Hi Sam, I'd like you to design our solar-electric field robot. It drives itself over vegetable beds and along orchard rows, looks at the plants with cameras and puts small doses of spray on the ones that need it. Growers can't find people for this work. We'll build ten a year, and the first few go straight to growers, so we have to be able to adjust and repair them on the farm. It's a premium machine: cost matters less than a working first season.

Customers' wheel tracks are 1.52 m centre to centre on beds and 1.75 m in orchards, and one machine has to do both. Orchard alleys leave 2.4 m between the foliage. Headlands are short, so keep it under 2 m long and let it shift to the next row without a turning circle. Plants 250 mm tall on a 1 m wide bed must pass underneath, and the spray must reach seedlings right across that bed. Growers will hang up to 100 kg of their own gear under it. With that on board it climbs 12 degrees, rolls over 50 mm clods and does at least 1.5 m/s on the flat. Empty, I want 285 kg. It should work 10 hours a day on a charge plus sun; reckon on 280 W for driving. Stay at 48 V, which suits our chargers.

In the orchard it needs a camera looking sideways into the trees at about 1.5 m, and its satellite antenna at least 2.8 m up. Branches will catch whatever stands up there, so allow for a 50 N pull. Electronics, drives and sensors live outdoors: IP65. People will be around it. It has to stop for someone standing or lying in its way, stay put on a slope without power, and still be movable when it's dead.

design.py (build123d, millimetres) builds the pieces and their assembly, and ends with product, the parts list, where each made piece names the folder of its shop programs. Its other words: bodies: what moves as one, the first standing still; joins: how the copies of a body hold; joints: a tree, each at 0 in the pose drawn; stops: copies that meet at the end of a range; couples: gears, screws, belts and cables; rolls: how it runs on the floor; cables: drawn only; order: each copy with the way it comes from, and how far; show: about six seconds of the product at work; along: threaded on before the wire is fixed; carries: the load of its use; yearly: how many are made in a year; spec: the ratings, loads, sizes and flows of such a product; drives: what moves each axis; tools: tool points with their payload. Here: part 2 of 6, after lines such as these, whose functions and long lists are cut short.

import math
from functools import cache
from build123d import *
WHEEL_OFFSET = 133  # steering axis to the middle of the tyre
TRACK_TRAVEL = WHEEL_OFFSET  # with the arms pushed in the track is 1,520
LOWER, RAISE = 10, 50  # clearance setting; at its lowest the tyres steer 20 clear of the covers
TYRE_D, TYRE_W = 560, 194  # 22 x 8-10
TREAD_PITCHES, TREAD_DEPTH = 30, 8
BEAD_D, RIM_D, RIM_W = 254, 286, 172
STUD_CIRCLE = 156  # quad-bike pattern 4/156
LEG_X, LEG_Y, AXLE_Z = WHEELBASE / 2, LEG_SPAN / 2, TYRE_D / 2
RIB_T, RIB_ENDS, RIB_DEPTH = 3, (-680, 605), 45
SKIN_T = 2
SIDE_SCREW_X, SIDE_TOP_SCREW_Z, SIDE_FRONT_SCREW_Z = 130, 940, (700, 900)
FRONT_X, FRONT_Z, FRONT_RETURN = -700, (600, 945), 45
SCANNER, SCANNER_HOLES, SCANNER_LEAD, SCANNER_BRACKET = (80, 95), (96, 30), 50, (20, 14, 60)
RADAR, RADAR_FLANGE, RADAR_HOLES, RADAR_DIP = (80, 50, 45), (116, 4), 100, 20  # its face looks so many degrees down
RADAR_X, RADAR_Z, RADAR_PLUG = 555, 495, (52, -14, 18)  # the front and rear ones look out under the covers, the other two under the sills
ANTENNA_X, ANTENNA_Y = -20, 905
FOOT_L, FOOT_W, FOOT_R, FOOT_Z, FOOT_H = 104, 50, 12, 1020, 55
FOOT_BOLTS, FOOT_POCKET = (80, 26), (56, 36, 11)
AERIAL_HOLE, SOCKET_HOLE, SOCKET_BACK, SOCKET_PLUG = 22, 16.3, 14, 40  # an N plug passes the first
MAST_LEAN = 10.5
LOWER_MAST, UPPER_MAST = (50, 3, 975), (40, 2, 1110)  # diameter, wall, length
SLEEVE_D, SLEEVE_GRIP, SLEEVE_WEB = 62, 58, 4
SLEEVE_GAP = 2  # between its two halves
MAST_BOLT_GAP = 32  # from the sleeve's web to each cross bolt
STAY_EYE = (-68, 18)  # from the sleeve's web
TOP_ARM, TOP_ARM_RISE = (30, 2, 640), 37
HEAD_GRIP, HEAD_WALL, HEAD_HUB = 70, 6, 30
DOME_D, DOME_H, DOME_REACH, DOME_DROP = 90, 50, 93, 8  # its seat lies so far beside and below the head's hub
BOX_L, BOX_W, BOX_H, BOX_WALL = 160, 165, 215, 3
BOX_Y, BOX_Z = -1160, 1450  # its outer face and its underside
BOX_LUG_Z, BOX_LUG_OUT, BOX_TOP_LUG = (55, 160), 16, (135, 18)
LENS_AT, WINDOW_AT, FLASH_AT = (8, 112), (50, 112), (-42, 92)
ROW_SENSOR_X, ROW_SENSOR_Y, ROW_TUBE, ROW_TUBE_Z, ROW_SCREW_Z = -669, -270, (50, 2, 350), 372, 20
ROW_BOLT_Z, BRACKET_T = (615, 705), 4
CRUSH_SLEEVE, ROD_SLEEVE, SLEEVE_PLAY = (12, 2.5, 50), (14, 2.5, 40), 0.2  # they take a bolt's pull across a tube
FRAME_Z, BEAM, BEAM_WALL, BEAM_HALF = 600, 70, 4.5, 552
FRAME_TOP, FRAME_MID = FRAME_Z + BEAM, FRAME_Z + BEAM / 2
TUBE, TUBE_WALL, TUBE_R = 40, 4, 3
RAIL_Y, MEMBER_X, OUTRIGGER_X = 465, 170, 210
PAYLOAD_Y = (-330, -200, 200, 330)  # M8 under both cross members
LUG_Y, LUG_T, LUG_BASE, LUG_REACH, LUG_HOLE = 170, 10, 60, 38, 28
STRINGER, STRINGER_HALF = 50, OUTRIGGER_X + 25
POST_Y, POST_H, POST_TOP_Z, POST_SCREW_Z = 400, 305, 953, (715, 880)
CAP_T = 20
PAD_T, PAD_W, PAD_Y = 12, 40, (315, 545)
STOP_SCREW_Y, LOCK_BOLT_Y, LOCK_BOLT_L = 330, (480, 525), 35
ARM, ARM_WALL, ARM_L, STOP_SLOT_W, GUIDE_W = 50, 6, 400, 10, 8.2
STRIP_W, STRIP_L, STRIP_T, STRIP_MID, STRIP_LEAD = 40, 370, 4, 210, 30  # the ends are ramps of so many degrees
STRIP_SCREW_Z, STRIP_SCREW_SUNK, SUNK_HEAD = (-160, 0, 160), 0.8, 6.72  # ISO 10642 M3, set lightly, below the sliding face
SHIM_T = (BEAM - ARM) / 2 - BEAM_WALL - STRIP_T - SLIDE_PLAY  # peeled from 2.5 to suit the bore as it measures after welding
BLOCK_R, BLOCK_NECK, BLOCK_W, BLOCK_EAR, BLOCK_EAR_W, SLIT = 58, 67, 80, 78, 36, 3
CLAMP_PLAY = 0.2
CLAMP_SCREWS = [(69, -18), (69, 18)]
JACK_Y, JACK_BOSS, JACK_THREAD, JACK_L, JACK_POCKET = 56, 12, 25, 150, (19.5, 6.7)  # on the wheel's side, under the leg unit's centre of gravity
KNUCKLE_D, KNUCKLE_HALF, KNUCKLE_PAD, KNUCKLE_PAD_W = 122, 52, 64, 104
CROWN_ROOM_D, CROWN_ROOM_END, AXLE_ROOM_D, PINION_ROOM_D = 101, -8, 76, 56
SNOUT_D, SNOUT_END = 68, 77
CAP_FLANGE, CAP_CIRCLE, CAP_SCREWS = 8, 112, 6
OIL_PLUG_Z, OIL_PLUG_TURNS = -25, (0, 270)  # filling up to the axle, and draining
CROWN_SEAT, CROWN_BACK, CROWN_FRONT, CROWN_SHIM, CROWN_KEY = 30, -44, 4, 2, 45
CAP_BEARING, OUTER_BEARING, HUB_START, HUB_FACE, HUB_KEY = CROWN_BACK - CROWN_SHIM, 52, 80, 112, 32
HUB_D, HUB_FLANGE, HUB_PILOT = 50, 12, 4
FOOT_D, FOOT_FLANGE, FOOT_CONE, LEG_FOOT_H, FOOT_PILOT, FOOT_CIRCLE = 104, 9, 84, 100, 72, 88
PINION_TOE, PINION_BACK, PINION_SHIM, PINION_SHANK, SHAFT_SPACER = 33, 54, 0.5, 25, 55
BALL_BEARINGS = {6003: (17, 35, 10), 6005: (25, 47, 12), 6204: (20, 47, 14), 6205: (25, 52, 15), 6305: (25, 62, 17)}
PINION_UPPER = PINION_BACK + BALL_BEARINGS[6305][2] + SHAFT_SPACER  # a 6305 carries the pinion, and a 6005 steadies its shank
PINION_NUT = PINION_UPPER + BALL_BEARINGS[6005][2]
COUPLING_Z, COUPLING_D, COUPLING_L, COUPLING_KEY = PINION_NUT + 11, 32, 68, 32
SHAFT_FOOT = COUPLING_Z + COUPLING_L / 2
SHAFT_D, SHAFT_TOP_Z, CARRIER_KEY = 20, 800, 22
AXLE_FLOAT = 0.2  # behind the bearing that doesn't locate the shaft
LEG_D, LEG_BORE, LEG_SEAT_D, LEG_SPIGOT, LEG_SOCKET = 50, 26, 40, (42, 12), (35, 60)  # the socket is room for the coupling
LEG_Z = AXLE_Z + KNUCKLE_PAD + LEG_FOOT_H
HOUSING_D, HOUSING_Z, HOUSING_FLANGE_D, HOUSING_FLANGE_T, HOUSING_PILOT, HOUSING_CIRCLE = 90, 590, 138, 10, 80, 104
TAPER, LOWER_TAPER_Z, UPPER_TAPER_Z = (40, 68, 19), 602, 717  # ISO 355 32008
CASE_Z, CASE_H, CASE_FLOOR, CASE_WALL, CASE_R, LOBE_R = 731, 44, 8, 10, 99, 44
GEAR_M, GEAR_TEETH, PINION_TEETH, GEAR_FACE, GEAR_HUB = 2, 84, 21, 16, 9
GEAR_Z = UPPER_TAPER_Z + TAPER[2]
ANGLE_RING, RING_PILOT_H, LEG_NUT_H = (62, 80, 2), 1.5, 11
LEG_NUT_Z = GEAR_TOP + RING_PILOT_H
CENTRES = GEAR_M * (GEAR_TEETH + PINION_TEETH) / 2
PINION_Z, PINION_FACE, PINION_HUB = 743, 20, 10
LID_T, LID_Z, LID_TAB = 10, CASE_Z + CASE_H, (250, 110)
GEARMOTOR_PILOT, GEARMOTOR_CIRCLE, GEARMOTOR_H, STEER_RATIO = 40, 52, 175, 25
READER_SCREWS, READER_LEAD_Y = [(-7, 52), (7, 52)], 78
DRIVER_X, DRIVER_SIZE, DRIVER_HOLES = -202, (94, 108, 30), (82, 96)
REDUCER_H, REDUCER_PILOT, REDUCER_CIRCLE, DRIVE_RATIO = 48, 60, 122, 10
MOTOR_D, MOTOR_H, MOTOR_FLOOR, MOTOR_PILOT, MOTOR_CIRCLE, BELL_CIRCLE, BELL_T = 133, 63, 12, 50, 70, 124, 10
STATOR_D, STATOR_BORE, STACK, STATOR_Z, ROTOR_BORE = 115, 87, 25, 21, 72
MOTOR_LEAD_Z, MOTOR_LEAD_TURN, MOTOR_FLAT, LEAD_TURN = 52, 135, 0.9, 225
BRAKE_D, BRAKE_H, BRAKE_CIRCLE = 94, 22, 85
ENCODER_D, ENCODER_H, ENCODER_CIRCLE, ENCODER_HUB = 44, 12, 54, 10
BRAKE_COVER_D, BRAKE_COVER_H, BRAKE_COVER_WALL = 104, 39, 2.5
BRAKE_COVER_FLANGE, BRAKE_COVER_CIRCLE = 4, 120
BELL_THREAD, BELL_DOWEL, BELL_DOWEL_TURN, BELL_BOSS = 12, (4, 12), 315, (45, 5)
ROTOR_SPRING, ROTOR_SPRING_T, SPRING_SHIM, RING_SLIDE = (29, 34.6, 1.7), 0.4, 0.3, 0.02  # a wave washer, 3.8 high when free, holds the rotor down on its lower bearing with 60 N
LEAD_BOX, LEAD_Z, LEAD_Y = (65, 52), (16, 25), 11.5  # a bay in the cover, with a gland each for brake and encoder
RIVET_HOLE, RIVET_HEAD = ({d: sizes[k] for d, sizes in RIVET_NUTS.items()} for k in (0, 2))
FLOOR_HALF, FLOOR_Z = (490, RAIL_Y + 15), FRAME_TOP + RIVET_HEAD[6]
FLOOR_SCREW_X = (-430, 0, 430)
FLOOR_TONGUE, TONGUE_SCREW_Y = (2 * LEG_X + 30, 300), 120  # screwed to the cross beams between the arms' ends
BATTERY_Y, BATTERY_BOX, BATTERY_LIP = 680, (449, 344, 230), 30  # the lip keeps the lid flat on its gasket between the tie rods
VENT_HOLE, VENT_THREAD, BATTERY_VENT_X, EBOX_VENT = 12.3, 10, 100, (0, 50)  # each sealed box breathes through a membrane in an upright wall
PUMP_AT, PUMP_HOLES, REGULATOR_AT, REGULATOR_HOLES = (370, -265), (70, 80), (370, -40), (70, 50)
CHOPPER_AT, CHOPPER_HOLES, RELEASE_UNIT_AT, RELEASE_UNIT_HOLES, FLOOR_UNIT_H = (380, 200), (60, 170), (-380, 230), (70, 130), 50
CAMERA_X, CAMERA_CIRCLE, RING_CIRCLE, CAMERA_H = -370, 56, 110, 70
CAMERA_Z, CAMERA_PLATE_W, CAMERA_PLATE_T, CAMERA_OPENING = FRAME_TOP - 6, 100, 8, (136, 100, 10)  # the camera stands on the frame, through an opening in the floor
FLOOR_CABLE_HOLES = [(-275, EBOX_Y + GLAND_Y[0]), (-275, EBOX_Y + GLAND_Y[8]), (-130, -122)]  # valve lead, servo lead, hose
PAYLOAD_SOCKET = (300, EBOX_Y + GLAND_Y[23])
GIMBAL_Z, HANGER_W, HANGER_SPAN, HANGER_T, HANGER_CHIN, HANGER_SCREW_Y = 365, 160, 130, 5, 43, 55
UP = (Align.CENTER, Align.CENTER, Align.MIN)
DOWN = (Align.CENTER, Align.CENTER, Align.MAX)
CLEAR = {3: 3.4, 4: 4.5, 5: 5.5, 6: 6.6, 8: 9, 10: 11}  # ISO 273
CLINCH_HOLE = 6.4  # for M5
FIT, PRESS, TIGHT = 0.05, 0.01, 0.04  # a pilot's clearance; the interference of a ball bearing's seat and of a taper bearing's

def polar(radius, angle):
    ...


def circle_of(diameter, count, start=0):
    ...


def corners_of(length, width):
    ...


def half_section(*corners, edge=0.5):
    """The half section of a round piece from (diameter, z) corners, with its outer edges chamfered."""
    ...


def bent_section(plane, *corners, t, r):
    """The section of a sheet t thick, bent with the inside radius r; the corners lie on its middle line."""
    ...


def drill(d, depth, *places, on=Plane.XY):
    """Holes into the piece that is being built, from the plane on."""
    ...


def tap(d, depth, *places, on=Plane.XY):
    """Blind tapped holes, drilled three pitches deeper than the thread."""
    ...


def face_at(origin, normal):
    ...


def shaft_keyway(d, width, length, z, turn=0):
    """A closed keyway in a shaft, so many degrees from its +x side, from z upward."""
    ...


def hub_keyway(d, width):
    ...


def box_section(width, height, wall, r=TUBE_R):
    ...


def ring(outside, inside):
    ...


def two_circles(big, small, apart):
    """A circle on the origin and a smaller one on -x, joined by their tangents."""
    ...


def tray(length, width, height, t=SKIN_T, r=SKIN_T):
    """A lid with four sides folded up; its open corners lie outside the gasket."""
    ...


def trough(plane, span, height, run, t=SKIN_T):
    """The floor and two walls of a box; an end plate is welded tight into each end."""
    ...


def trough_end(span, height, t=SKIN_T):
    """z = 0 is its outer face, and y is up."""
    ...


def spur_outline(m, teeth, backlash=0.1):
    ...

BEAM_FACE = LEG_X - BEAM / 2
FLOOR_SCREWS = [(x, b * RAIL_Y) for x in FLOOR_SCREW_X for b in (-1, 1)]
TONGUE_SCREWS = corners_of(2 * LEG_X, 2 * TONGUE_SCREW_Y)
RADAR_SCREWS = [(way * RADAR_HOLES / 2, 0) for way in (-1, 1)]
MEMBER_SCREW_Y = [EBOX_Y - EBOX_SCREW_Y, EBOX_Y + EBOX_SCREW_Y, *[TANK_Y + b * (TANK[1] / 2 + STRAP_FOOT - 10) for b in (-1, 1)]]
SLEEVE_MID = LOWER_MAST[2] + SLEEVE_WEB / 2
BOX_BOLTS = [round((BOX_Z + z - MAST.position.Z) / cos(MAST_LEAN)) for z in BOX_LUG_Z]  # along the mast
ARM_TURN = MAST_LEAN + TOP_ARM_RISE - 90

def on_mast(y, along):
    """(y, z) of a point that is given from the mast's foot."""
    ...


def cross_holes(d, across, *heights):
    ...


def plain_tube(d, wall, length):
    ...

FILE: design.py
@cache
def make_upper_mast():
    d, wall, length = UPPER_MAST
    with BuildPart() as tube:
        extrude(ring(d, d - 2 * wall), amount=length)
        cross_holes(CLEAR[6], d, MAST_BOLT_GAP - SLEEVE_WEB / 2, length - HEAD_GRIP / 2)
    return tube.part


@cache
def make_mast_sleeve():
    """One of two half shells. They never meet, so each cross bolt squeezes its tube between them with its whole pull, 5 kN at 6 N m."""
    low, high, web, end = LOWER_MAST[0], UPPER_MAST[0], SLEEVE_WEB / 2, SLEEVE_WEB / 2 + SLEEVE_GRIP
    with BuildPart() as sleeve:
        revolve(half_section((low, -end), (SLEEVE_D, -end), (SLEEVE_D, end), (high, end), (high, web), (32, web), (32, -web), (low, -web), edge=0.8), Axis.Z)
        cross_holes(CLEAR[6], SLEEVE_D, -MAST_BOLT_GAP, MAST_BOLT_GAP)
        split(bisect_by=Plane.YZ.offset(SLEEVE_GAP / 2))
    return sleeve.part


def link_plate(*holes, margin=12):
    """A flat plate round its bolt holes."""
    with BuildPart() as plate:
        with BuildSketch():
            if len(holes) > 2:
                Polygon(*holes, align=None)
                offset(amount=margin)
            else:
                SlotCenterPoint((Vector(holes[0]) + Vector(holes[1])) / 2, holes[1], 2 * margin)
            with Locations(*holes):
                Circle(CLEAR[6] / 2, mode=Mode.SUBTRACT)
        extrude(amount=RIB_T, dir=(0, 0, 1))
    return plate.part


BOX_LUGS = [Vector(BOX_Y + BOX_W + BOX_LUG_OUT, BOX_Z + z) for z in BOX_LUG_Z]
BOX_EYE = Vector(BOX_Y + BOX_TOP_LUG[0], BOX_Z + BOX_H + BOX_TOP_LUG[1])
MAST_EYE = on_mast(STAY_EYE[0], SLEEVE_MID + STAY_EYE[1])


@cache
def make_stay_plate():
    return link_plate((0, -MAST_BOLT_GAP), (0, MAST_BOLT_GAP), STAY_EYE)


@cache
def make_mast_stay():
    return link_plate((0, 0), MAST_EYE - BOX_EYE, margin=8)


@cache
def make_box_plate():
    return link_plate(*[p - BOX_LUGS[0] for p in (BOX_LUGS[0], on_mast(0, BOX_BOLTS[0]), on_mast(0, BOX_BOLTS[1]), BOX_LUGS[1])])


DOME_SEAT = Pos(0, 0, HEAD_HUB / 2) * Rot(MAST_LEAN, 0, 0) * Pos(0, -DOME_REACH, -DOME_DROP)  # level, on the leaning head


@cache
def make_mast_head():
    """Slips over the mast; it holds the top arm, and the satellite antenna upright."""
    mast, arm = UPPER_MAST[0] + 0.4, TOP_ARM[0] + 0.4
    hub = Pos(0, 0, HEAD_HUB / 2)
    with BuildPart() as head:
        with Locations((0, 0, -HEAD_GRIP)):
            Cylinder(mast / 2 + HEAD_WALL, HEAD_GRIP + HEAD_HUB + 8, align=UP)
        fillet(head.edges().sort_by(Axis.Z)[-1], 10)
        with Locations(hub * Rot(ARM_TURN, 0, 0)):
            Cylinder(arm / 2 + HEAD_WALL - 1, HEAD_HUB + HEAD_GRIP, align=UP)
        with Locations(DOME_SEAT):
            Cylinder(15, 26, align=DOWN)
            with Locations(Location((0, 0, -13), (-90, 0, 0))):
                Cylinder(11, DOME_REACH - 5, align=UP)
        drill(mast, HEAD_GRIP)
        socket = Plane(hub * Rot(ARM_TURN, 0, 0) * Pos(0, 0, HEAD_HUB + HEAD_GRIP))
        drill(arm, HEAD_GRIP, on=socket)
        drill(CLEAR[6], 60, on=Plane(socket.location * Pos(30, 0, -HEAD_GRIP / 2) * Rot(0, 90, 0)))
        drill(9, 12, on=Plane(DOME_SEAT))  # for a brass insert M8
        cross_holes(CLEAR[6], 60, -HEAD_GRIP / 2)
    return head.part


@cache
def make_top_arm():
    d, wall, length = TOP_ARM
    with BuildPart() as tube:
        extrude(ring(d, d - 2 * wall), amount=length)
        cross_holes(CLEAR[6], d, HEAD_GRIP / 2)
    return tube.part


BOX_LID_SCREWS = [(x, z + BOX_H / 2) for x, z in corners_of(BOX_L - 18, BOX_H - 18)]
BOX_GLANDS = [(way * 45, 28) for way in (1, -1)]  # Ethernet and 12 V


@cache
def make_sensor_box():
    """A hood round three sealed units, open toward -y; the origin is at the bottom of its outer face."""
    mouth = Plane.XZ.offset(-RIB_T)
    with BuildPart() as box:
        with BuildSketch(mouth):
            with Locations((0, BOX_H / 2)):
                RectangleRounded(BOX_L, BOX_H, 9)
        extrude(amount=RIB_T - BOX_W)
        fillet(box.edges().group_by(Axis.Y)[-1], 6)
        with BuildSketch(mouth):
            with Locations((0, BOX_H / 2)):
                RectangleRounded(BOX_L - 2 * BOX_WALL, BOX_H - 2 * BOX_WALL, 6)
        extrude(amount=RIB_T + BOX_WALL - BOX_W, mode=Mode.SUBTRACT)
        with BuildSketch(mouth):
            with Locations(*BOX_LID_SCREWS):
                Circle(7)
        extrude(amount=-16)
        drill(5, 9, *BOX_LID_SCREWS, on=mouth)  # for brass inserts M4
        for (y, z), turn, width in [*[((BOX_W + BOX_LUG_OUT, z), 0, LOWER_MAST[0]) for z in BOX_LUG_Z], ((BOX_TOP_LUG[0], BOX_H + BOX_TOP_LUG[1]), 90, SLEEVE_D + 2 * RIB_T)]:
            with BuildSketch(Plane.YZ):
                with Locations(Location((y, z), turn)):
                    Circle(11)
                    Rectangle((BOX_TOP_LUG[1] if turn else BOX_LUG_OUT) + 1, 22, align=(Align.MAX, Align.CENTER))
                    Circle(CLEAR[6] / 2, mode=Mode.SUBTRACT)
            extrude(amount=width / 2, both=True)
        drill(16.4, BOX_WALL, *BOX_GLANDS, on=Plane.XZ.offset(BOX_WALL - BOX_W))
        drill(4, BOX_WALL, (0, BOX_W / 2), on=Plane.XY.offset(BOX_WALL))  # drain
    return box.part


BOX_UNIT_SCREWS = [(x, z + way * rise) for (x, z), rise in ((LENS_AT, 36), (WINDOW_AT, 36), (FLASH_AT, 42)) for way in (-1, 1)]


@cache
def make_sensor_face():
    with BuildPart() as face:
        with BuildSketch(Plane.XZ):
            with Locations((0, BOX_H / 2)):
                RectangleRounded(BOX_L, BOX_H, 9)
            with Locations(LENS_AT):
                Circle(22, mode=Mode.SUBTRACT)
            with Locations(WINDOW_AT):
                RectangleRounded(22, 52, 4, mode=Mode.SUBTRACT)
            with Locations(FLASH_AT):
                SlotOverall(70, 44, rotation=90, mode=Mode.SUBTRACT)
            with Locations(*BOX_LID_SCREWS, *BOX_UNIT_SCREWS):
                Circle(CLEAR[4] / 2, mode=Mode.SUBTRACT)
        extrude(amount=-RIB_T)
    return face.part


@cache
def make_row_sensor_tube():
    d, wall, length = ROW_TUBE
    with BuildPart() as tube:
        extrude(ring(d, d - 2 * wall), amount=length)
        cross_holes(CRUSH_SLEEVE[0] + SLEEVE_PLAY, d, *[z - ROW_TUBE_Z for z in ROW_BOLT_Z])
        drill(CLEAR[4], 2 * wall, (0, ROW_SCREW_Z), on=Plane.YZ.offset(d / 2))
    return tube.part


# ---- Wheels, bought; z runs outward from the middle of the tyre

# Cross grooves: place across the tread, share of a pitch, drop below the crown, lean, skew, width and length
TREAD_GROOVES = [(72, 0, 13, 24, 18, 12, 50), (33.5, 0.5, 2.5, 7, -18, 10, 34), (0, 0, 0, 0, 18, 10, 34)]


@cache
def make_tyre():
    crown, bead, half = TYRE_D / 2, BEAD_D / 2, TYRE_W / 2
    seat, flange = RIM_W / 2 - 4, RIM_D / 2
    with BuildPart() as tyre:
        with BuildSketch(Plane.XZ):
            with BuildLine():
                for way in (-1, 1):
                    Polyline((bead + 12, way * (seat - 18)), (bead, way * (seat - 18)), (bead, way * seat), (flange + 1, way * seat))
                    Spline((flange + 1, way * seat), (200, way * half), (245, way * (half - 6)), (crown - 13, way * (half - 24)))
                    Spline((bead + 12, way * (seat - 18)), (200, way * (half - 7)), (240, way * (half - 15)), (crown - 24, way * (half - 32)))
                ThreePointArc((crown - 13, 24 - half), (crown, 0), (crown - 13, half - 24))
                ThreePointArc((crown - 24, 32 - half), (crown - 14, 0), (crown - 24, half - 32))
            make_face()
        revolve(axis=Axis.Z)
        for z, drop in ((-50, 6), (-17, 1), (17, 1), (50, 6)):
            with BuildSketch(Plane.XY.offset(z - 3)):
                Circle(crown + 1)
                Circle(crown - drop - TREAD_DEPTH, mode=Mode.SUBTRACT)
            extrude(amount=6, mode=Mode.SUBTRACT)
        for z, shift, drop, lean, skew, width, length in TREAD_GROOVES:
            with Locations(*[Rot(0, 0, 360 * (k + shift) / TREAD_PITCHES) * Pos(crown - drop, 0, side) * Rot(0, -math.copysign(lean, side), 0) * Rot(skew, 0, 0) for side in {z, -z} for k in range(TREAD_PITCHES)]):
                Box(2 * TREAD_DEPTH - 2, width, length, mode=Mode.SUBTRACT)
    return tyre.part


@cache
def make_rim():
    seat, disc, t = RIM_W / 2 - 4, HUB_FACE - WHEEL_OFFSET, 2
    outside = [(RIM_D, seat + 4), (RIM_D, seat), (BEAD_D, seat), (BEAD_D, seat - 26), (BEAD_D - 26, seat - 42)]
    inside = [(BEAD_D - 26 - 2 * t, seat - 41), (BEAD_D - 2 * t, seat - 25), (BEAD_D - 2 * t, seat + t), (RIM_D - 2 * t, seat + t), (RIM_D - 2 * t, seat + 4)]
    with BuildPart() as rim:
        revolve(half_section(*outside, *[(d, -z) for d, z in outside[::-1]], *[(d, -z) for d, z in inside[::-1]], *inside, edge=0), Axis.Z)
        revolve(half_section((HUB_D + 0.5, disc), (196, disc), (BEAD_D - 28, disc + 24), (BEAD_D - 28, disc + 29), (194, disc + 4), (HUB_D + 0.5, disc + 4), edge=0), Axis.Z)
        top = Plane.XY.offset(disc + 4)
        drill(CLEAR[10], 4, *circle_of(STUD_CIRCLE, 4), on=top)
        drill(26, 4, *circle_of(150, 4, 31), *circle_of(150, 4, 59), on=top)
        with Locations(Rot(0, 0, 45) * Pos(BEAD_D / 2 - 8, 0, seat - 34) * Rot(0, -45, 0)):
            Cylinder(4, 28, align=UP)  # valve
    return rim.part


# ---- Frame; each level tube runs along z from its middle, with y up

def frame_tube(width, height, length, top=(), wall=TUBE_WALL):
    """A sawn tube with holes for rivet nuts in its top wall."""
    with BuildPart() as tube:
        extrude(box_section(width, height, wall), amount=length / 2, both=True)
        for z in top:
            drill(RIVET_HOLE[6], wall, on=face_at((0, height / 2, z), (0, 1, 0)))
    return tube.part


@cache
def make_cross_beam():
    with BuildPart() as beam:
        add(frame_tube(BEAM, BEAM, 2 * BEAM_HALF, (-TONGUE_SCREW_Y, TONGUE_SCREW_Y), BEAM_WALL))
        for way in (-1, 1):
            for d, y in ((CLEAR[8], STOP_SCREW_Y), *[(13.5, y) for y in LOCK_BOLT_Y]):
                drill(d, BEAM_WALL, on=face_at((BEAM / 2, 0, way * y), (1, 0, 0)))
    return beam.part


@cache
def make_lock_pad():
    """Carries the bolts that lock an arm in its beam; z runs outward."""
    with BuildPart() as pad:
        Box(PAD_T, PAD_W, PAD_Y[1] - PAD_Y[0], align=(Align.MIN, Align.CENTER, Align.MIN))
        face = Plane.YZ.offset(PAD_T)
        drill(8, PAD_T, (0, STOP_SCREW_Y - PAD_Y[0]), on=face)
        drill(12, PAD_T, *[(0, y - PAD_Y[0]) for y in LOCK_BOLT_Y], on=face)
    return pad.part


@cache
def make_rail():
    """Of the cross beams' section, so that the ground's twist passes from wall to wall."""
    with BuildPart() as rail:
        add(frame_tube(BEAM, BEAM, 2 * BEAM_FACE, FLOOR_SCREW_X, BEAM_WALL))
        drill(RIVET_HOLE[5], BEAM_WALL, *[(y, z) for z, y in RADAR_SCREWS], on=Plane.YZ.offset(BEAM / 2))
    return rail.part


@cache
def make_cross_member():
    with BuildPart() as member:
        add(frame_tube(TUBE, TUBE, 2 * RAIL_Y - BEAM, MEMBER_SCREW_Y))
        for way in (-1, 1):
            drill(RIVET_HOLE[6], TUBE_WALL, on=face_at((0, -TUBE / 2, way * HANGER_SCREW_Y), (0, -1, 0)))
        for y in PAYLOAD_Y:
            drill(RIVET_HOLE[8], TUBE_WALL, on=face_at((0, -TUBE / 2, y), (0, -1, 0)))
    return member.part


OUTRIGGER_Y = (RAIL_Y + BEAM / 2, ANTENNA_Y - STRINGER / 2)


@cache
def make_outrigger():
    with BuildPart() as outrigger:
        add(frame_tube(TUBE, TUBE, OUTRIGGER_Y[1] - OUTRIGGER_Y[0]))
        drill(ROD_SLEEVE[0] + SLEEVE_PLAY, TUBE, on=face_at((0, TUBE / 2, BATTERY_Y - sum(OUTRIGGER_Y) / 2), (0, 1, 0)))
    return outrigger.part


@cache
def make_rod_sleeve():
    return plain_tube(*ROD_SLEEVE)


@cache
def make_stringer():
    with BuildPart() as stringer:
        add(frame_tube(STRINGER, STRINGER, 2 * STRINGER_HALF))
        drill(RIVET_HOLE[5], TUBE_WALL, (0, -SIDE_SCREW_X), (0, SIDE_SCREW_X), on=Plane.YZ.offset(STRINGER / 2))
    return stringer.part


@cache
def make_side_post():
    with BuildPart() as post:
        extrude(box_section(STRINGER, STRINGER, TUBE_WALL), amount=FOOT_Z - CAP_T - FRAME_TOP)
        drill(RIVET_HOLE[5], TUBE_WALL, (0, SIDE_TOP_SCREW_Z - FRAME_TOP), on=Plane.YZ.offset(STRINGER / 2))
    return post.part


@cache
def make_post_cap():
    with BuildPart() as cap:
        Box(FOOT_L, FOOT_W, CAP_T, align=DOWN)
        drill(8, CAP_T, *corners_of(*FOOT_BOLTS))
        drill(9, CAP_T)  # vents the post
    return cap.part


@cache
def make_deck_post():
    """Its +x face takes the deck's rib, its -x face a rear rib or a front stay."""
    with BuildPart() as post:
        extrude(box_section(TUBE, TUBE, TUBE_WALL), amount=POST_H)
        drill(RIVET_HOLE[8], TUBE_WALL, (0, POST_TOP_Z - FRAME_TOP), on=Plane.YZ.offset(TUBE / 2))
        for z in POST_SCREW_Z:
            drill(RIVET_HOLE[6], TUBE_WALL, on=face_at((-TUBE / 2, 0, z - FRAME_TOP), (-1, 0, 0)))
    return post.part


@cache
def make_tow_lug():
    """x runs out from the tube's face. The front pair takes a tow rope, and front and rear pairs take lashings that run down to a trailer's bed.
    The four on the rails take the slings of a spreader, with the roof panels lifted off."""
    with BuildPart() as lug:
        with BuildSketch():
            Rectangle(LUG_REACH, LUG_BASE, align=(Align.MIN, Align.CENTER))
            with Locations((LUG_REACH, 0)):
                Circle(LUG_BASE / 2)
                Circle(LUG_HOLE / 2, mode=Mode.SUBTRACT)
        extrude(amount=LUG_T / 2, both=True)
    return lug.part


@cache
def make_row_bracket():
    """One of two cheeks that hold the row sensor's tube; x runs forward from the cross beam's face, and y up from its middle."""
    reach, (low, high), root = -ROW_SENSOR_X - LEG_X - BEAM / 2, (z - FRAME_MID for z in ROW_BOLT_Z), BEAM / 2 - 5
    with BuildPart() as cheek:
        with BuildSketch() as outline:
            Polygon((0, -root), (reach, low - 15), (reach + 15, low - 15), (reach + 15, high + 15), (reach - 15, high + 15), (15, root), (0, root), align=None)
            fillet(outline.vertices().group_by(Axis.X)[-1], 10)
            with Locations((reach, low), (reach, high)):
                Circle(CLEAR[6] / 2, mode=Mode.SUBTRACT)
        extrude(amount=BRACKET_T / 2, both=True)
    return cheek.part


@cache
def make_scanner_bracket():
    """One of two angles from the cross beam to the front cover, behind the scanner; the origin is between its holes, on the cover's inner face."""
    reach, (heel, toe, height) = -FRONT_X - SKIN_T - LEG_X - BEAM / 2, SCANNER_BRACKET
    with BuildPart() as bracket:
        extrude(bent_section(Plane.XY, (reach, heel), (BRACKET_T / 2, heel), (BRACKET_T / 2, -toe), t=BRACKET_T, r=BRACKET_T + 1), amount=height / 2, both=True)
        drill(CLINCH_HOLE, BRACKET_T, *[(0, way * SCANNER_HOLES[1] / 2) for way in (-1, 1)], on=Plane.YZ.offset(BRACKET_T))
    return bracket.part


@cache
def make_radar_bracket():
    """Hangs under a cross beam; the origin is between its holes, on the face that takes the radar, and y is up."""
    with BuildPart() as bracket:
        with BuildSketch() as outline:
            with Locations((0, FRAME_Z - RADAR_Z)):
                Rectangle(RADAR_FLANGE[0] + 4, FRAME_Z - RADAR_Z + RADAR[1] / 2, align=(Align.CENTER, Align.MAX))
            fillet(outline.vertices().group_by(Axis.Y)[0], 10)
        extrude(amount=-BRACKET_T)
        drill(CLINCH_HOLE, BRACKET_T, *RADAR_SCREWS)
    return bracket.part


# ---- Track and clearance settings

ARM_SLOT = LEG_Y - BLOCK_NECK - STOP_SCREW_Y - TRACK_TRAVEL / 2
HOUSING_SLOT = FRAME_MID - HOUSING_Z + (RAISE - LOWER) / 2
STRIP_TURNS = (0, 90, 180)  # top, the side against which the lock bolts press the arm, and bottom
STRIP_SCREWS = [(0, z) for z in STRIP_SCREW_Z]
STRIP_RAMP, STRIP_SINK = STRIP_T / math.tan(math.radians(STRIP_LEAD)), SUNK_HEAD + 2 * STRIP_SCREW_SUNK
STRIP_SEATS = [Rot(0, 0, turn) * Pos(0, ARM / 2, STRIP_MID) * Rot(-90, 0, 0) for turn in STRIP_TURNS]


@cache
def make_slide_strip():
    """y runs along the arm, and z from the shim to the sliding face."""
    half = STRIP_L / 2
    with BuildPart() as strip:
        with BuildSketch(Plane.YZ):
            Polygon((-half, 0), (half, 0), (half - STRIP_RAMP, STRIP_T), (STRIP_RAMP - half, STRIP_T), align=None)
        extrude(amount=STRIP_W / 2, both=True)
        with Locations(*[(x, y, STRIP_T) for x, y in STRIP_SCREWS]):
            CounterSinkHole(CLEAR[3] / 2, STRIP_SINK / 2, counter_sink_angle=90)
    return strip.part


@cache
def make_slide_shim():
    with BuildPart() as shim:
        Box(STRIP_W, STRIP_L, SHIM_T, align=UP)
        drill(CLEAR[4], SHIM_T, *STRIP_SCREWS, on=Plane.XY.offset(SHIM_T))
    return shim.part


@cache
def make_arm():
    """Slides in the cross beam, on its strips alone; z runs inward from the clamp block, and +x faces the lock pad."""
    with BuildPart() as arm:
        extrude(box_section(ARM, ARM, ARM_WALL, 4), amount=ARM_L)
        with BuildSketch(Plane.YZ):
            with Locations((0, ARM_SLOT)):
                SlotOverall(TRACK_TRAVEL + 8.1, STOP_SLOT_W, rotation=90)
        extrude(amount=ARM, mode=Mode.SUBTRACT)
        for seat in STRIP_SEATS:
            drill(3, ARM_WALL, *STRIP_SCREWS, on=Plane(seat))
    return arm.part


def clamp_outline():
    with BuildSketch() as outline:
        Circle(BLOCK_R)
        Rectangle(BLOCK_W, BLOCK_NECK, align=(Align.CENTER, Align.MIN))
        Rectangle(BLOCK_EAR, BLOCK_EAR_W, align=(Align.MIN, Align.CENTER))
        with Locations((0, -JACK_Y)):
            Circle(JACK_BOSS)
        fillet(outline.vertices().filter_by(lambda v: abs(math.hypot(v.X, v.Y) - BLOCK_R) < 0.01 and abs(v.Y) > 1), 10.5)
        with Locations((1 - BLOCK_R, 0)):
            Rectangle(2, BLOCK_W, align=(Align.MAX, Align.CENTER), mode=Mode.SUBTRACT)
    return outline.sketch


@cache
def make_clamp_block():
    """A slit collar round the bearing housing; the arm is welded to its +y face."""
    with BuildPart() as block:
        extrude(clamp_outline(), amount=BEAM / 2, both=True)
        drill(HOUSING_D, BEAM, on=Plane.XY.offset(BEAM / 2))
        chamfer(block.edges().filter_by(GeomType.CIRCLE).filter_by(lambda e: abs(e.radius - HOUSING_D / 2) < 0.1), 0.8)
        Box(BLOCK_EAR, SLIT, BEAM, align=(Align.MIN, Align.CENTER, Align.CENTER), mode=Mode.SUBTRACT)
        ear = Plane.XZ.offset(BLOCK_EAR_W / 2)
        drill(CLEAR[8], BLOCK_EAR_W / 2, *CLAMP_SCREWS, on=ear)
        drill(8, BLOCK_EAR_W, *CLAMP_SCREWS, on=ear)
        drill(8, BLOCK_R - 1, on=face_at((1 - BLOCK_R, 0, 0), (-1, 0, 0)))
        drill(10, BEAM, (0, -JACK_Y), on=Plane.XY.offset(BEAM / 2))
        drill(CLEAR[10], BEAM - JACK_THREAD, (0, -JACK_Y), on=Plane.XY.offset(BEAM / 2 - JACK_THREAD))
    return block.part


@cache
def make_bearing_housing():
    seat, low, high = TAPER[1] - TIGHT, LOWER_TAPER_Z + TAPER[2] - HOUSING_Z, UPPER_TAPER_Z - HOUSING_Z
    face = CASE_Z - HOUSING_Z
    flange, top, barrel = face - HOUSING_FLANGE_T, face + CASE_FLOOR - 2, HOUSING_D - CLAMP_PLAY
    with BuildPart() as housing:
        revolve(half_section((72, 0), (barrel, 0), (barrel, flange), (HOUSING_FLANGE_D, flange), (HOUSING_FLANGE_D, face), (HOUSING_PILOT - FIT, face), (HOUSING_PILOT - FIT, top),
                             (seat, top), (seat, high), (60, high), (60, low), (seat, low), (seat, 9), (72, 9)), Axis.Z)
        drill(6, HOUSING_FLANGE_T, *circle_of(HOUSING_CIRCLE, 6), on=Plane.XY.offset(face))
        for d, depth in (JACK_POCKET, (10.5, HOUSING_FLANGE_T)):  # the gear case shuts the jack screw's head into one of these
            drill(d, depth, (0, -JACK_Y), (0, JACK_Y), on=Plane.XY.offset(face))
        for turn in (0, 180):  # the guide screw runs in one of these
            with BuildSketch(Plane.YZ.rotated((0, 0, turn)).offset(HOUSING_D / 2 - 4.5)):
                with Locations((0, HOUSING_SLOT)):
                    SlotOverall(LOWER + RAISE + 8.1, GUIDE_W, rotation=90)
            extrude(amount=5, mode=Mode.SUBTRACT)
    return housing.part


# ---- Steering

WALL_LEAN = 90 + math.degrees(math.asin((CASE_R - LOBE_R) / CENTRES))
LID_SCREWS = [*[polar(CASE_R - CASE_WALL / 2, share * WALL_LEAN) for share in (-1, -0.5, 0, 0.5, 1)], (-CENTRES - LOBE_R + CASE_WALL / 2, 0)]
LID_DOWELS = [(x - CENTRES / 2, way * y) for x, y in [polar((CASE_R + LOBE_R - CASE_WALL) / 2, WALL_LEAN)] for way in (-1, 1)]
DRIVER_SCREWS = [(DRIVER_X + x, y) for x, y in corners_of(*DRIVER_HOLES)]
NIPPLE_AT = Vector(*polar(LOBE_R, WALL_LEAN), CASE_H / 2) + Vector(-CENTRES, 0) + Vector(polar(25, WALL_LEAN - 90))  # beside the mesh
GEARMOTOR_SCREWS = [(x - CENTRES, y) for x, y in circle_of(GEARMOTOR_CIRCLE, 4, 45)]


@cache
def make_gear_case():
    with BuildPart() as case:
        extrude(two_circles(CASE_R, LOBE_R, CENTRES), amount=CASE_H, dir=(0, 0, 1))
        floor, rim = Plane.XY.offset(CASE_FLOOR), Plane.XY.offset(CASE_H)
        extrude(floor * two_circles(CASE_R - CASE_WALL, LOBE_R - CASE_WALL, CENTRES), amount=CASE_H, dir=(0, 0, 1), mode=Mode.SUBTRACT)
        drill(HOUSING_PILOT, CASE_FLOOR, on=floor)
        chamfer(case.edges().filter_by(GeomType.CIRCLE).filter_by(lambda e: e.radius == HOUSING_PILOT / 2).sort_by(Axis.Z)[0], 0.5)
        drill(CLEAR[6], CASE_FLOOR, *circle_of(HOUSING_CIRCLE, 6), on=floor)
        drill(11, 2, *circle_of(HOUSING_CIRCLE, 6), on=floor)
        tap(5, 13, *LID_SCREWS, on=rim)
        drill(5, 10, *LID_DOWELS, on=rim)
        drill(6, CASE_WALL, on=face_at(NIPPLE_AT, (*polar(1, WALL_LEAN), 0)))
    return case.part


@cache
def make_case_lid():
    with BuildPart() as lid:
        with BuildSketch() as outline:
            add(two_circles(CASE_R, LOBE_R, CENTRES))
            Rectangle(*LID_TAB, align=(Align.MAX, Align.CENTER))
            fillet(outline.vertices().filter_by(lambda v: abs(abs(v.Y) - LID_TAB[1] / 2) < 0.01), 9)
        extrude(amount=LID_T, dir=(0, 0, 1))
        top = Plane.XY.offset(LID_T)
        drill(REDUCER_PILOT, LID_T, on=top)
        drill(GEARMOTOR_PILOT, LID_T, (-CENTRES, 0), on=top)
        chamfer(lid.faces().sort_by(Axis.Z)[-1].inner_wires().edges(), 0.5)
        drill(CLEAR[5], LID_T, *LID_SCREWS, *GEARMOTOR_SCREWS, on=top)
        drill(5.05, LID_T, *LID_DOWELS, on=top)
        drill(6, LID_T, *circle_of(REDUCER_CIRCLE, 4, 45), on=top)
        drill(4, LID_T, *DRIVER_SCREWS, on=top)
        drill(3, LID_T, *READER_SCREWS, on=top)
        drill(12, LID_T, (0, READER_LEAD_Y), on=top)
    return lid.part


@cache
def make_leg():
    shoulder, nut = LOWER_TAPER_Z - LEG_Z, LEG_NUT_Z - LEG_Z
    spigot, depth, tight, snug, top = LEG_SPIGOT[0] - FIT, LEG_SPIGOT[1], LEG_SEAT_D + TIGHT, LEG_SEAT_D + PRESS, nut + LEG_NUT_H + 1
    with BuildPart() as leg:
        revolve(half_section((LEG_SOCKET[0], -depth), (spigot, -depth), (spigot, 0), (LEG_D, 0), (LEG_D, shoulder), (tight, shoulder), (tight, shoulder + TAPER[2]), (snug, shoulder + TAPER[2] + 2),
                             (snug, GEAR_Z - LEG_Z - 2), (LEG_SEAT_D, GEAR_Z - LEG_Z - 1), (LEG_SEAT_D, nut - 4), (LEG_SEAT_D - 2.3, nut - 4), (LEG_SEAT_D - 2.3, nut - 1), (LEG_SEAT_D, nut + 0.15), (LEG_SEAT_D, top),
                             (LEG_BORE, top), (LEG_BORE, LEG_SOCKET[1] + 8), LEG_SOCKET, edge=1), Axis.Z)
        shaft_keyway(LEG_SEAT_D, 8, 20, GEAR_Z - LEG_Z + 0.2)
    return leg.part


@cache
def make_steering_gear():
    top, crest, pilot = GEAR_HUB + GEAR_FACE, LEG_NUT_Z - GEAR_Z, ANGLE_RING[0] - FIT
    with BuildPart() as gear:
        extrude(Plane.XY.offset(GEAR_HUB) * spur_outline(GEAR_M, GEAR_TEETH), amount=GEAR_FACE, dir=(0, 0, 1))
        revolve(half_section((0, 0), (52, 0), (52, top - 1), (0, top - 1)), Axis.Z)
        revolve(half_section((0, top - 1), (pilot, top - 1), (pilot, crest), (0, crest), edge=0.3), Axis.Z)  # centres the angle ring
        revolve(half_section((0, 0), (LEG_SEAT_D + 1, 0), (LEG_SEAT_D + FIT, 0.5), (LEG_SEAT_D + FIT, crest), (0, crest), edge=0), Axis.Z, mode=Mode.SUBTRACT)
        drill(36, GEAR_FACE, *circle_of(118, 6, 30), on=Plane.XY.offset(top))
        hub_keyway(LEG_SEAT_D, 8)
    return gear.part


@cache
def make_steering_pinion():
    top = PINION_FACE + PINION_HUB
    with BuildPart() as pinion:
        extrude(spur_outline(GEAR_M, PINION_TEETH), amount=PINION_FACE, dir=(0, 0, 1))
        revolve(half_section((0, 1), (26, 1), (26, top), (0, top)), Axis.Z)
        drill(14, top, on=Plane.XY.offset(top))
        hub_keyway(14, 5)
        drill(5, 13, on=face_at((0, 13, top - PINION_HUB / 2), (0, 1, 0)))
    return pinion.part


# ---- Knuckle and axle: z runs outward along the axle from the steering axis, y is up

def knuckle_outline():
    radius, half = KNUCKLE_D / 2, KNUCKLE_PAD_W / 2
    x, y = polar(radius, math.degrees(math.atan2(KNUCKLE_PAD, half) - math.acos(radius / math.hypot(half, KNUCKLE_PAD))))
    with BuildSketch() as outline:
        with BuildLine():
            ThreePointArc((-x, y), (0, -radius), (x, y))
            Polyline((x, y), (half, KNUCKLE_PAD), (-half, KNUCKLE_PAD), (-x, y))
        make_face()
    return outline.sketch


OIL_PLUGS = [face_at((*polar(KNUCKLE_D / 2, turn), OIL_PLUG_Z), (*polar(1, turn), 0)) for turn in OIL_PLUG_TURNS]
FOOT_SEAT, FOOT_DOWEL = PINION_BACK - KNUCKLE_PAD, (FOOT_CIRCLE / 2, 0)


@cache
def make_knuckle():
    """Half filled with gear oil, ISO VG 220."""
    pad = Plane((0, KNUCKLE_PAD, 0), (1, 0, 0), (0, 1, 0))
    with BuildPart() as knuckle:
        extrude(knuckle_outline(), amount=KNUCKLE_HALF, both=True)
        Cylinder(SNOUT_D / 2, SNOUT_END, align=UP)
        back, mouth, shoulder = -KNUCKLE_HALF, OUTER_BEARING - 12, OUTER_BEARING + 15 + AXLE_FLOAT
        revolve(half_section((0, back), (CROWN_ROOM_D + 1.6, back), (CROWN_ROOM_D, back + 0.8), (CROWN_ROOM_D, CROWN_ROOM_END), (AXLE_ROOM_D, CROWN_ROOM_END), (AXLE_ROOM_D, mouth), (53.6, mouth), (52, mouth + 0.8),
                             (52, shoulder), (47, shoulder), (47, SNOUT_END - 0.8), (48.6, SNOUT_END), (0, SNOUT_END), edge=0), Axis.Z, mode=Mode.SUBTRACT)  # seats for a 6205 and its seal
        drill(FOOT_PILOT, 0.1 - FOOT_SEAT, on=pad)  # its floor keeps the 6305 in the foot
        drill(PINION_ROOM_D, KNUCKLE_PAD - 20, on=pad)
        tap(8, 13, *circle_of(FOOT_CIRCLE, 4, 45), on=pad)
        drill(6, 10, FOOT_DOWEL, on=pad)
        tap(5, 11, *circle_of(CAP_CIRCLE, CAP_SCREWS, 30), on=Plane((0, 0, back), (1, 0, 0), (0, 0, -1)))
        for plug in OIL_PLUGS:
            drill(10, 12, on=plug)
    return knuckle.part


@cache
def make_knuckle_cap():
    """z runs inward from the knuckle's face."""
    mouth, seat = -CAP_BEARING - KNUCKLE_HALF, -CAP_BEARING - KNUCKLE_HALF + 14
    with BuildPart() as cap:
        revolve(half_section((47, mouth), (CROWN_ROOM_D - FIT, mouth), (CROWN_ROOM_D - FIT, 0), (KNUCKLE_D, 0), (KNUCKLE_D, CAP_FLANGE), (76, CAP_FLANGE), (58, seat + 6), (0, seat + 6),
                             (0, seat + 2), (40, seat + 2), (40, seat), (47, seat)), Axis.Z)  # seat for a 6204
        drill(CLEAR[5], CAP_FLANGE, *circle_of(CAP_CIRCLE, CAP_SCREWS, 30), on=Plane.XY.offset(CAP_FLANGE))
    return cap.part


AXLE_END = HUB_FACE + HUB_PILOT

@cache
def make_axle():
    inner, outer, slip = 20 + PRESS, 25 + PRESS, 25 - 0.03
    with BuildPart() as axle:
        revolve(half_section((0, CAP_BEARING - 14), (inner, CAP_BEARING - 14), (inner, CROWN_BACK + 0.5), (CROWN_SEAT, CROWN_BACK + 0.5), (CROWN_SEAT, CROWN_FRONT), (34, CROWN_FRONT), (34, OUTER_BEARING), (outer, OUTER_BEARING),
                             (outer, OUTER_BEARING + 14), (slip, OUTER_BEARING + 15), (slip, AXLE_END - 2), (13, AXLE_END - 2), (13, AXLE_END + 2), (16, AXLE_END + 3.5), (16, AXLE_END + 28), (0, AXLE_END + 28), edge=0.4), Axis.Z)
        shaft_keyway(CROWN_SEAT, 8, CROWN_KEY, CROWN_BACK + 2)
        shaft_keyway(25, 8, HUB_KEY, HUB_START + 0.5)
    return axle.part


SEAL_SLEEVE = (25, 30, HUB_START - OUTER_BEARING - 15)


@cache
def make_seal_sleeve():
    """The axle seal's lip runs on it; it is hardened and ground."""
    bore, outside, length = SEAL_SLEEVE
    with BuildPart() as sleeve:
        revolve(half_section((bore, 0), (outside, 0), (outside, length), (bore, length), edge=0.4), Axis.Z)
    return sleeve.part


STUDS = circle_of(STUD_CIRCLE, 4, 45)


def hub_outline():
    with BuildSketch() as star:
        with PolarLocations(0, 2, 45, 180):
            SlotCenterToCenter(STUD_CIRCLE, 26)
        fillet(star.vertices().filter_by(lambda v: min(abs(v.X), abs(v.Y)) < 0.01), 45)
    return star.sketch


@cache
def make_hub():
    """z = 0 is the face that the rim lies on."""
    with BuildPart() as hub:
        extrude(hub_outline(), amount=-HUB_FLANGE)
        with Locations((0, 0, HUB_PILOT)):
            Cylinder(HUB_D / 2, AXLE_END - HUB_START, align=DOWN)
        drill(25, AXLE_END - HUB_START, on=Plane.XY.offset(HUB_PILOT))
        chamfer(hub.edges().group_by(Axis.Z)[0] + hub.edges().group_by(Axis.Z)[-1], 0.5)
        drill(10, HUB_FLANGE, *STUDS)
        hub_keyway(25, 8)
    return hub.part


def foot_section(stock=0):
    """Corners of the foot's half section, with so much left on the faces that are finished after welding."""
    (_, low, low_w), (_, high, _) = BALL_BEARINGS[6305], BALL_BEARINGS[6005]
    pilot, seat, guide = FOOT_PILOT - FIT + 2 * stock, low - PRESS - 2 * stock, high - PRESS - 2 * stock
    step, mouth, shoulder = FOOT_SEAT + low_w, PINION_UPPER - KNUCKLE_PAD - 3, PINION_NUT - KNUCKLE_PAD + AXLE_FLOAT
    return [(seat, -8), (pilot, -8), (pilot, -stock), (FOOT_D, -stock), (FOOT_D, FOOT_FLANGE), (FOOT_CONE, FOOT_FLANGE), (LEG_D, LEG_FOOT_H), (LEG_SPIGOT[0], LEG_FOOT_H), (LEG_SPIGOT[0], shoulder),
            (guide, shoulder), (guide, mouth + 2 * stock), (52, mouth - 5), (52, step), (seat, step)]


@cache
def make_leg_foot():
    """z = 0 lies on the knuckle. Its bearing seats, pilot and flange are finished after welding, true to the leg's seats; warmed, it takes both bearings at once."""
    with BuildPart() as foot:
        revolve(half_section(*foot_section()), Axis.Z)
        drill(15, LEG_FOOT_H - FOOT_FLANGE, *circle_of(FOOT_CIRCLE, 4, 45), on=Plane.XY.offset(LEG_FOOT_H))
        drill(CLEAR[8], FOOT_FLANGE, *circle_of(FOOT_CIRCLE, 4, 45), on=Plane.XY.offset(FOOT_FLANGE))
        drill(6.05, 15, FOOT_DOWEL, on=Plane.XY.offset(15))
    return foot.part


@cache
def make_drive_shaft():
    """z runs up from the wheel's axis; it stands on the bevel pinion's shank."""
    top = SHAFT_TOP_Z - AXLE_Z
    with BuildPart() as shaft:
        revolve(half_section((0, SHAFT_FOOT), (SHAFT_D, SHAFT_FOOT), (SHAFT_D, top), (0, top)), Axis.Z)
        shaft_keyway(SHAFT_D, 6, COUPLING_KEY, SHAFT_FOOT + 1.5)
        for turn in (0, 180):
            shaft_keyway(SHAFT_D, 6, CARRIER_KEY, top - CARRIER_KEY - 1.5, turn)
    return shaft.part


COUPLING_SCREW = face_at((0, COUPLING_D / 2, 0.75 * COUPLING_L), (0, 1, 0))


@cache
def make_shaft_coupling():
    with BuildPart() as sleeve:
        revolve(half_section((SHAFT_D + 0.03, 0), (COUPLING_D, 0), (COUPLING_D, COUPLING_L), (SHAFT_D + 0.03, COUPLING_L)), Axis.Z)
        hub_keyway(SHAFT_D, 6)
        drill(5, COUPLING_D / 2, on=COUPLING_SCREW)
    return sleeve.part


@cache
def make_shaft_spacer():
    with BuildPart() as spacer:
        revolve(half_section((PINION_SHANK + 0.1, 0), (31, 0), (31, SHAFT_SPACER), (PINION_SHANK + 0.1, SHAFT_SPACER), edge=0.4), Axis.Z)
    return spacer.part


# ---- Drive motor

ROTOR_Z = 2  # the shoulder on which the lower bearing stands
ROTOR_SPAN = MOTOR_H - BELL_BOSS[1] - ROTOR_Z  # from there to the upper one
BELL_SCREWS, BELL_PIN, BRAKE_COVER_SCREWS = circle_of(BELL_CIRCLE, 4), polar(BELL_CIRCLE / 2, BELL_DOWEL_TURN), circle_of(BRAKE_COVER_CIRCLE, 3, LEAD_TURN + 60)
MOTOR_LEAD = face_at((*polar(MOTOR_D / 2 - MOTOR_FLAT, MOTOR_LEAD_TURN), MOTOR_LEAD_Z), (*polar(1, MOTOR_LEAD_TURN), 0))
BRAKE_LEADS = [Plane(Rot(0, 0, LEAD_TURN) * Pos(LEAD_BOX[0], way * LEAD_Y, z) * Rot(0, 90, 0)) for way, z in zip((1, -1), LEAD_Z)]  # brake and encoder


def gland_flat():
    """What is milled off the motor's housing for its gland to seal on."""
    with BuildSketch(Plane.XY.offset(MOTOR_LEAD_Z - 12)) as flat:
        with PolarLocations(MOTOR_D / 2 - MOTOR_FLAT + 7, 1, MOTOR_LEAD_TURN):
            RectangleRounded(14, 40, 5.5)
    return flat.sketch


@cache
def make_motor_housing():
    seat, pilot = STATOR_D + 0.05, MOTOR_PILOT - FIT
    with BuildPart() as housing:
        revolve(half_section((28, -3), (pilot, -3), (pilot, 0), (MOTOR_D, 0), (MOTOR_D, MOTOR_H), (seat, MOTOR_H), (seat, STATOR_Z), (STATOR_D - 3.6, STATOR_Z), (STATOR_D - 3.6, MOTOR_FLOOR),
                             (35, MOTOR_FLOOR), (35, ROTOR_Z), (28, ROTOR_Z), edge=0.4), Axis.Z)
        floor = Plane.XY.offset(MOTOR_FLOOR)
        drill(CLEAR[5], MOTOR_FLOOR, *circle_of(MOTOR_CIRCLE, 4, 45), on=floor)
        drill(10, 6, *circle_of(MOTOR_CIRCLE, 4, 45), on=floor)
        tap(4, BELL_THREAD, *BELL_SCREWS, on=Plane.XY.offset(MOTOR_H))
        drill(BELL_DOWEL[0], BELL_DOWEL[1] / 2, BELL_PIN, on=Plane.XY.offset(MOTOR_H))
        extrude(gland_flat(), amount=MOTOR_H, mode=Mode.SUBTRACT)
        drill(16, 11, on=MOTOR_LEAD)
    return housing.part


@cache
def make_end_bell():
    """Screwed and dowelled to the housing, metal on metal; the upper bearing slides in it under the wave washer."""
    (_, outside, width), (boss, drop) = BALL_BEARINGS[6003], BELL_BOSS
    seat, shoulder = outside + RING_SLIDE, width - drop + ROTOR_SPRING[2] + SPRING_SHIM
    with BuildPart() as bell:
        revolve(half_section((seat, -drop), (boss, -drop), (boss, -3), (STATOR_D, -3), (STATOR_D, 0), (MOTOR_D, 0), (MOTOR_D, BELL_T), (28, BELL_T), (28, shoulder), (seat, shoulder)), Axis.Z)
        top = Plane.XY.offset(BELL_T)
        drill(CLEAR[4], BELL_T, *BELL_SCREWS, on=top)
        drill(BELL_DOWEL[0] + FIT, BELL_T, BELL_PIN, on=top)
        drill(4, BELL_T, *BRAKE_COVER_SCREWS, on=top)
        drill(4, BELL_T + 3, *circle_of(BRAKE_CIRCLE, 3), on=top)
    return bell.part


MAGNET_Z = STATOR_Z - 2 - ROTOR_Z
BRAKE_SEAT = ROTOR_SPAN + BALL_BEARINGS[6003][2]
BRAKE_KEY_Z = BRAKE_SEAT + 9
ENCODER_SEAT = MOTOR_H + BELL_T + BRAKE_H - ROTOR_Z
ROTOR_END = ENCODER_SEAT + ENCODER_HUB - 0.5  # a screw and washer clamp the encoder's disc against the shoulder


@cache
def make_rotor_shaft():
    """z = 0 is the underside of the lower bearing."""
    seat, top, journal, stub = ROTOR_BORE - 0.03, MAGNET_Z + STACK + 4, 17 + PRESS, 8 - 0.03
    with BuildPart() as shaft:
        revolve(half_section((0, -20), (14, -20), (14, 0), (journal, 0), (journal, 10), (22, 10), (22, MAGNET_Z - 3), (ROTOR_BORE + 5, MAGNET_Z - 3), (ROTOR_BORE + 5, MAGNET_Z), (seat, MAGNET_Z), (seat, top), (22, top),
                             (22, ROTOR_SPAN), (journal, ROTOR_SPAN), (journal, BRAKE_SEAT), (14, BRAKE_SEAT), (14, ENCODER_SEAT), (stub, ENCODER_SEAT),
                             (stub, ROTOR_END), (0, ROTOR_END)), Axis.Z)
        tap(4, 8, on=Plane.XY.offset(ROTOR_END))
        drill(18, STACK + 7, *circle_of(46, 6, 30), on=Plane.XY.offset(top))
        shaft_keyway(14, 5, 12, -18)
        shaft_keyway(14, 5, 12, BRAKE_KEY_Z)
    return shaft.part


@cache
def make_brake_cover():
    (reach, width), wall = LEAD_BOX, BRAKE_COVER_WALL
    with BuildPart() as cover:
        with BuildSketch():
            Circle(BRAKE_COVER_D / 2)
            with PolarLocations(reach / 2, 1, LEAD_TURN):
                RectangleRounded(reach, width, 4)
        extrude(amount=BRAKE_COVER_H)
        chamfer(cover.edges().group_by(Axis.Z)[-1], 1.2)
        with BuildSketch():
            Circle(MOTOR_D / 2)
            with PolarLocations(BELL_CIRCLE / 2 + 5, len(BELL_SCREWS)):  # the flange passes round the heads of the bell's screws
                SlotCenterToCenter(10, 9, mode=Mode.SUBTRACT)
        extrude(amount=BRAKE_COVER_FLANGE)
        drill(BRAKE_COVER_D - 2 * wall, BRAKE_COVER_H - wall, on=Plane.XY.offset(BRAKE_COVER_H - wall))
        with BuildSketch(Plane.XY.offset(BRAKE_COVER_FLANGE)):
            with PolarLocations(reach / 2, 1, LEAD_TURN):
                RectangleRounded(reach - 2 * wall, width - 2 * wall, 1.5)
        extrude(amount=BRAKE_COVER_H - wall - BRAKE_COVER_FLANGE, mode=Mode.SUBTRACT)
        drill(CLEAR[4], BRAKE_COVER_FLANGE, *BRAKE_COVER_SCREWS, on=Plane.XY.offset(BRAKE_COVER_FLANGE))
        for lead in BRAKE_LEADS:
            drill(12.3, wall, on=lead)
    return cover.part


# ---- Floor, batteries and electronics

PUMP_SCREWS = [(at[0] + x, at[1] + y) for at, holes in ((PUMP_AT, PUMP_HOLES), (REGULATOR_AT, REGULATOR_HOLES)) for x, y in corners_of(*holes)]
FLOOR_UNIT_SCREWS = [(at[0] + x, at[1] + y) for at, holes in ((CHOPPER_AT, CHOPPER_HOLES), (RELEASE_UNIT_AT, RELEASE_UNIT_HOLES)) for x, y in corners_of(*holes)]
CAMERA_SCREWS = [(CAMERA_X + x, y) for x, y in circle_of(CAMERA_CIRCLE, 4, 45)]
RING_SCREWS = [(CAMERA_X + x, y) for x, y in circle_of(RING_CIRCLE, 4, 45)]
RING_LEAD = (CAMERA_X + RING_CIRCLE / 2, 0)


@cache
def make_floor():
    with BuildPart() as floor:
        with BuildSketch() as outline:
            Rectangle(2 * FLOOR_HALF[0], 2 * FLOOR_HALF[1])
            Rectangle(*FLOOR_TONGUE)
            fillet(outline.vertices(), 10)
            with Locations((CAMERA_X, 0)):
                RectangleRounded(*CAMERA_OPENING, mode=Mode.SUBTRACT)
        extrude(amount=-SKIN_T)
        drill(CLEAR[6], SKIN_T, *FLOOR_SCREWS, *TONGUE_SCREWS, *[(way * MEMBER_X, y) for way in (-1, 1) for y in MEMBER_SCREW_Y])
        drill(CLINCH_HOLE, SKIN_T, *PUMP_SCREWS, *FLOOR_UNIT_SCREWS)
        drill(SOCKET_HOLE, SKIN_T, PAYLOAD_SOCKET)
        drill(16, SKIN_T, *FLOOR_CABLE_HOLES)
    return floor.part


@cache
def make_camera_plate():
    """Welded between the front beam and the cross member that carries the nozzle, so that camera and nozzle move as one."""
    front, rear = -BEAM_FACE, -MEMBER_X - TUBE / 2
    with BuildPart() as plate:
        with BuildSketch():
            with Locations(((front + rear) / 2, 0)):
                Rectangle(rear - front, CAMERA_PLATE_W)
        extrude(amount=-CAMERA_PLATE_T)
        drill(CLEAR[4], CAMERA_PLATE_T, *CAMERA_SCREWS, *RING_SCREWS)
        drill(38, CAMERA_PLATE_T, (CAMERA_X, 0))
        drill(16, CAMERA_PLATE_T, RING_LEAD)
    return plate.part


# To change a module: lid and hold-down come off, the inner row lifts out by its straps, and the outer row slides into its place.
BATTERY_GLAND_Z = BATTERY_BOX[2] - BATTERY_LIP - 7  # between the modules' tops and the lid's lip
BATTERY_GLANDS = [(way * 40, BATTERY_GLAND_Z) for way in (-1, 0, 1)]
TIE_RODS = [(way * OUTRIGGER_X, 0) for way in (-1, 1)]  # beyond the modules' ends


@cache
def make_battery_box():
    with BuildPart() as box:
        add(trough(Plane.YZ, BATTERY_BOX[1], BATTERY_BOX[2], BATTERY_BOX[0]))
        drill(CLEAR[8], SKIN_T, *TIE_RODS, on=Plane.XY.offset(SKIN_T))
        wall = Plane.XZ.offset(BATTERY_BOX[1] / 2)
        drill(16.3, SKIN_T, *BATTERY_GLANDS, on=wall)
        drill(VENT_HOLE, SKIN_T, (BATTERY_VENT_X, BATTERY_GLAND_Z), on=wall)
    return box.part


@cache
def make_battery_box_end():
    return trough_end(*BATTERY_BOX[1:])


@cache
def make_battery_lid():
    """Drawn upside down, with its sides up like the box's."""
    with BuildPart() as lid:
        add(tray(BATTERY_BOX[0] + 10, BATTERY_BOX[1] + 10, BATTERY_LIP))
        drill(CLEAR[8], SKIN_T, *TIE_RODS, on=Plane.XY.offset(SKIN_T))
    return lid.part
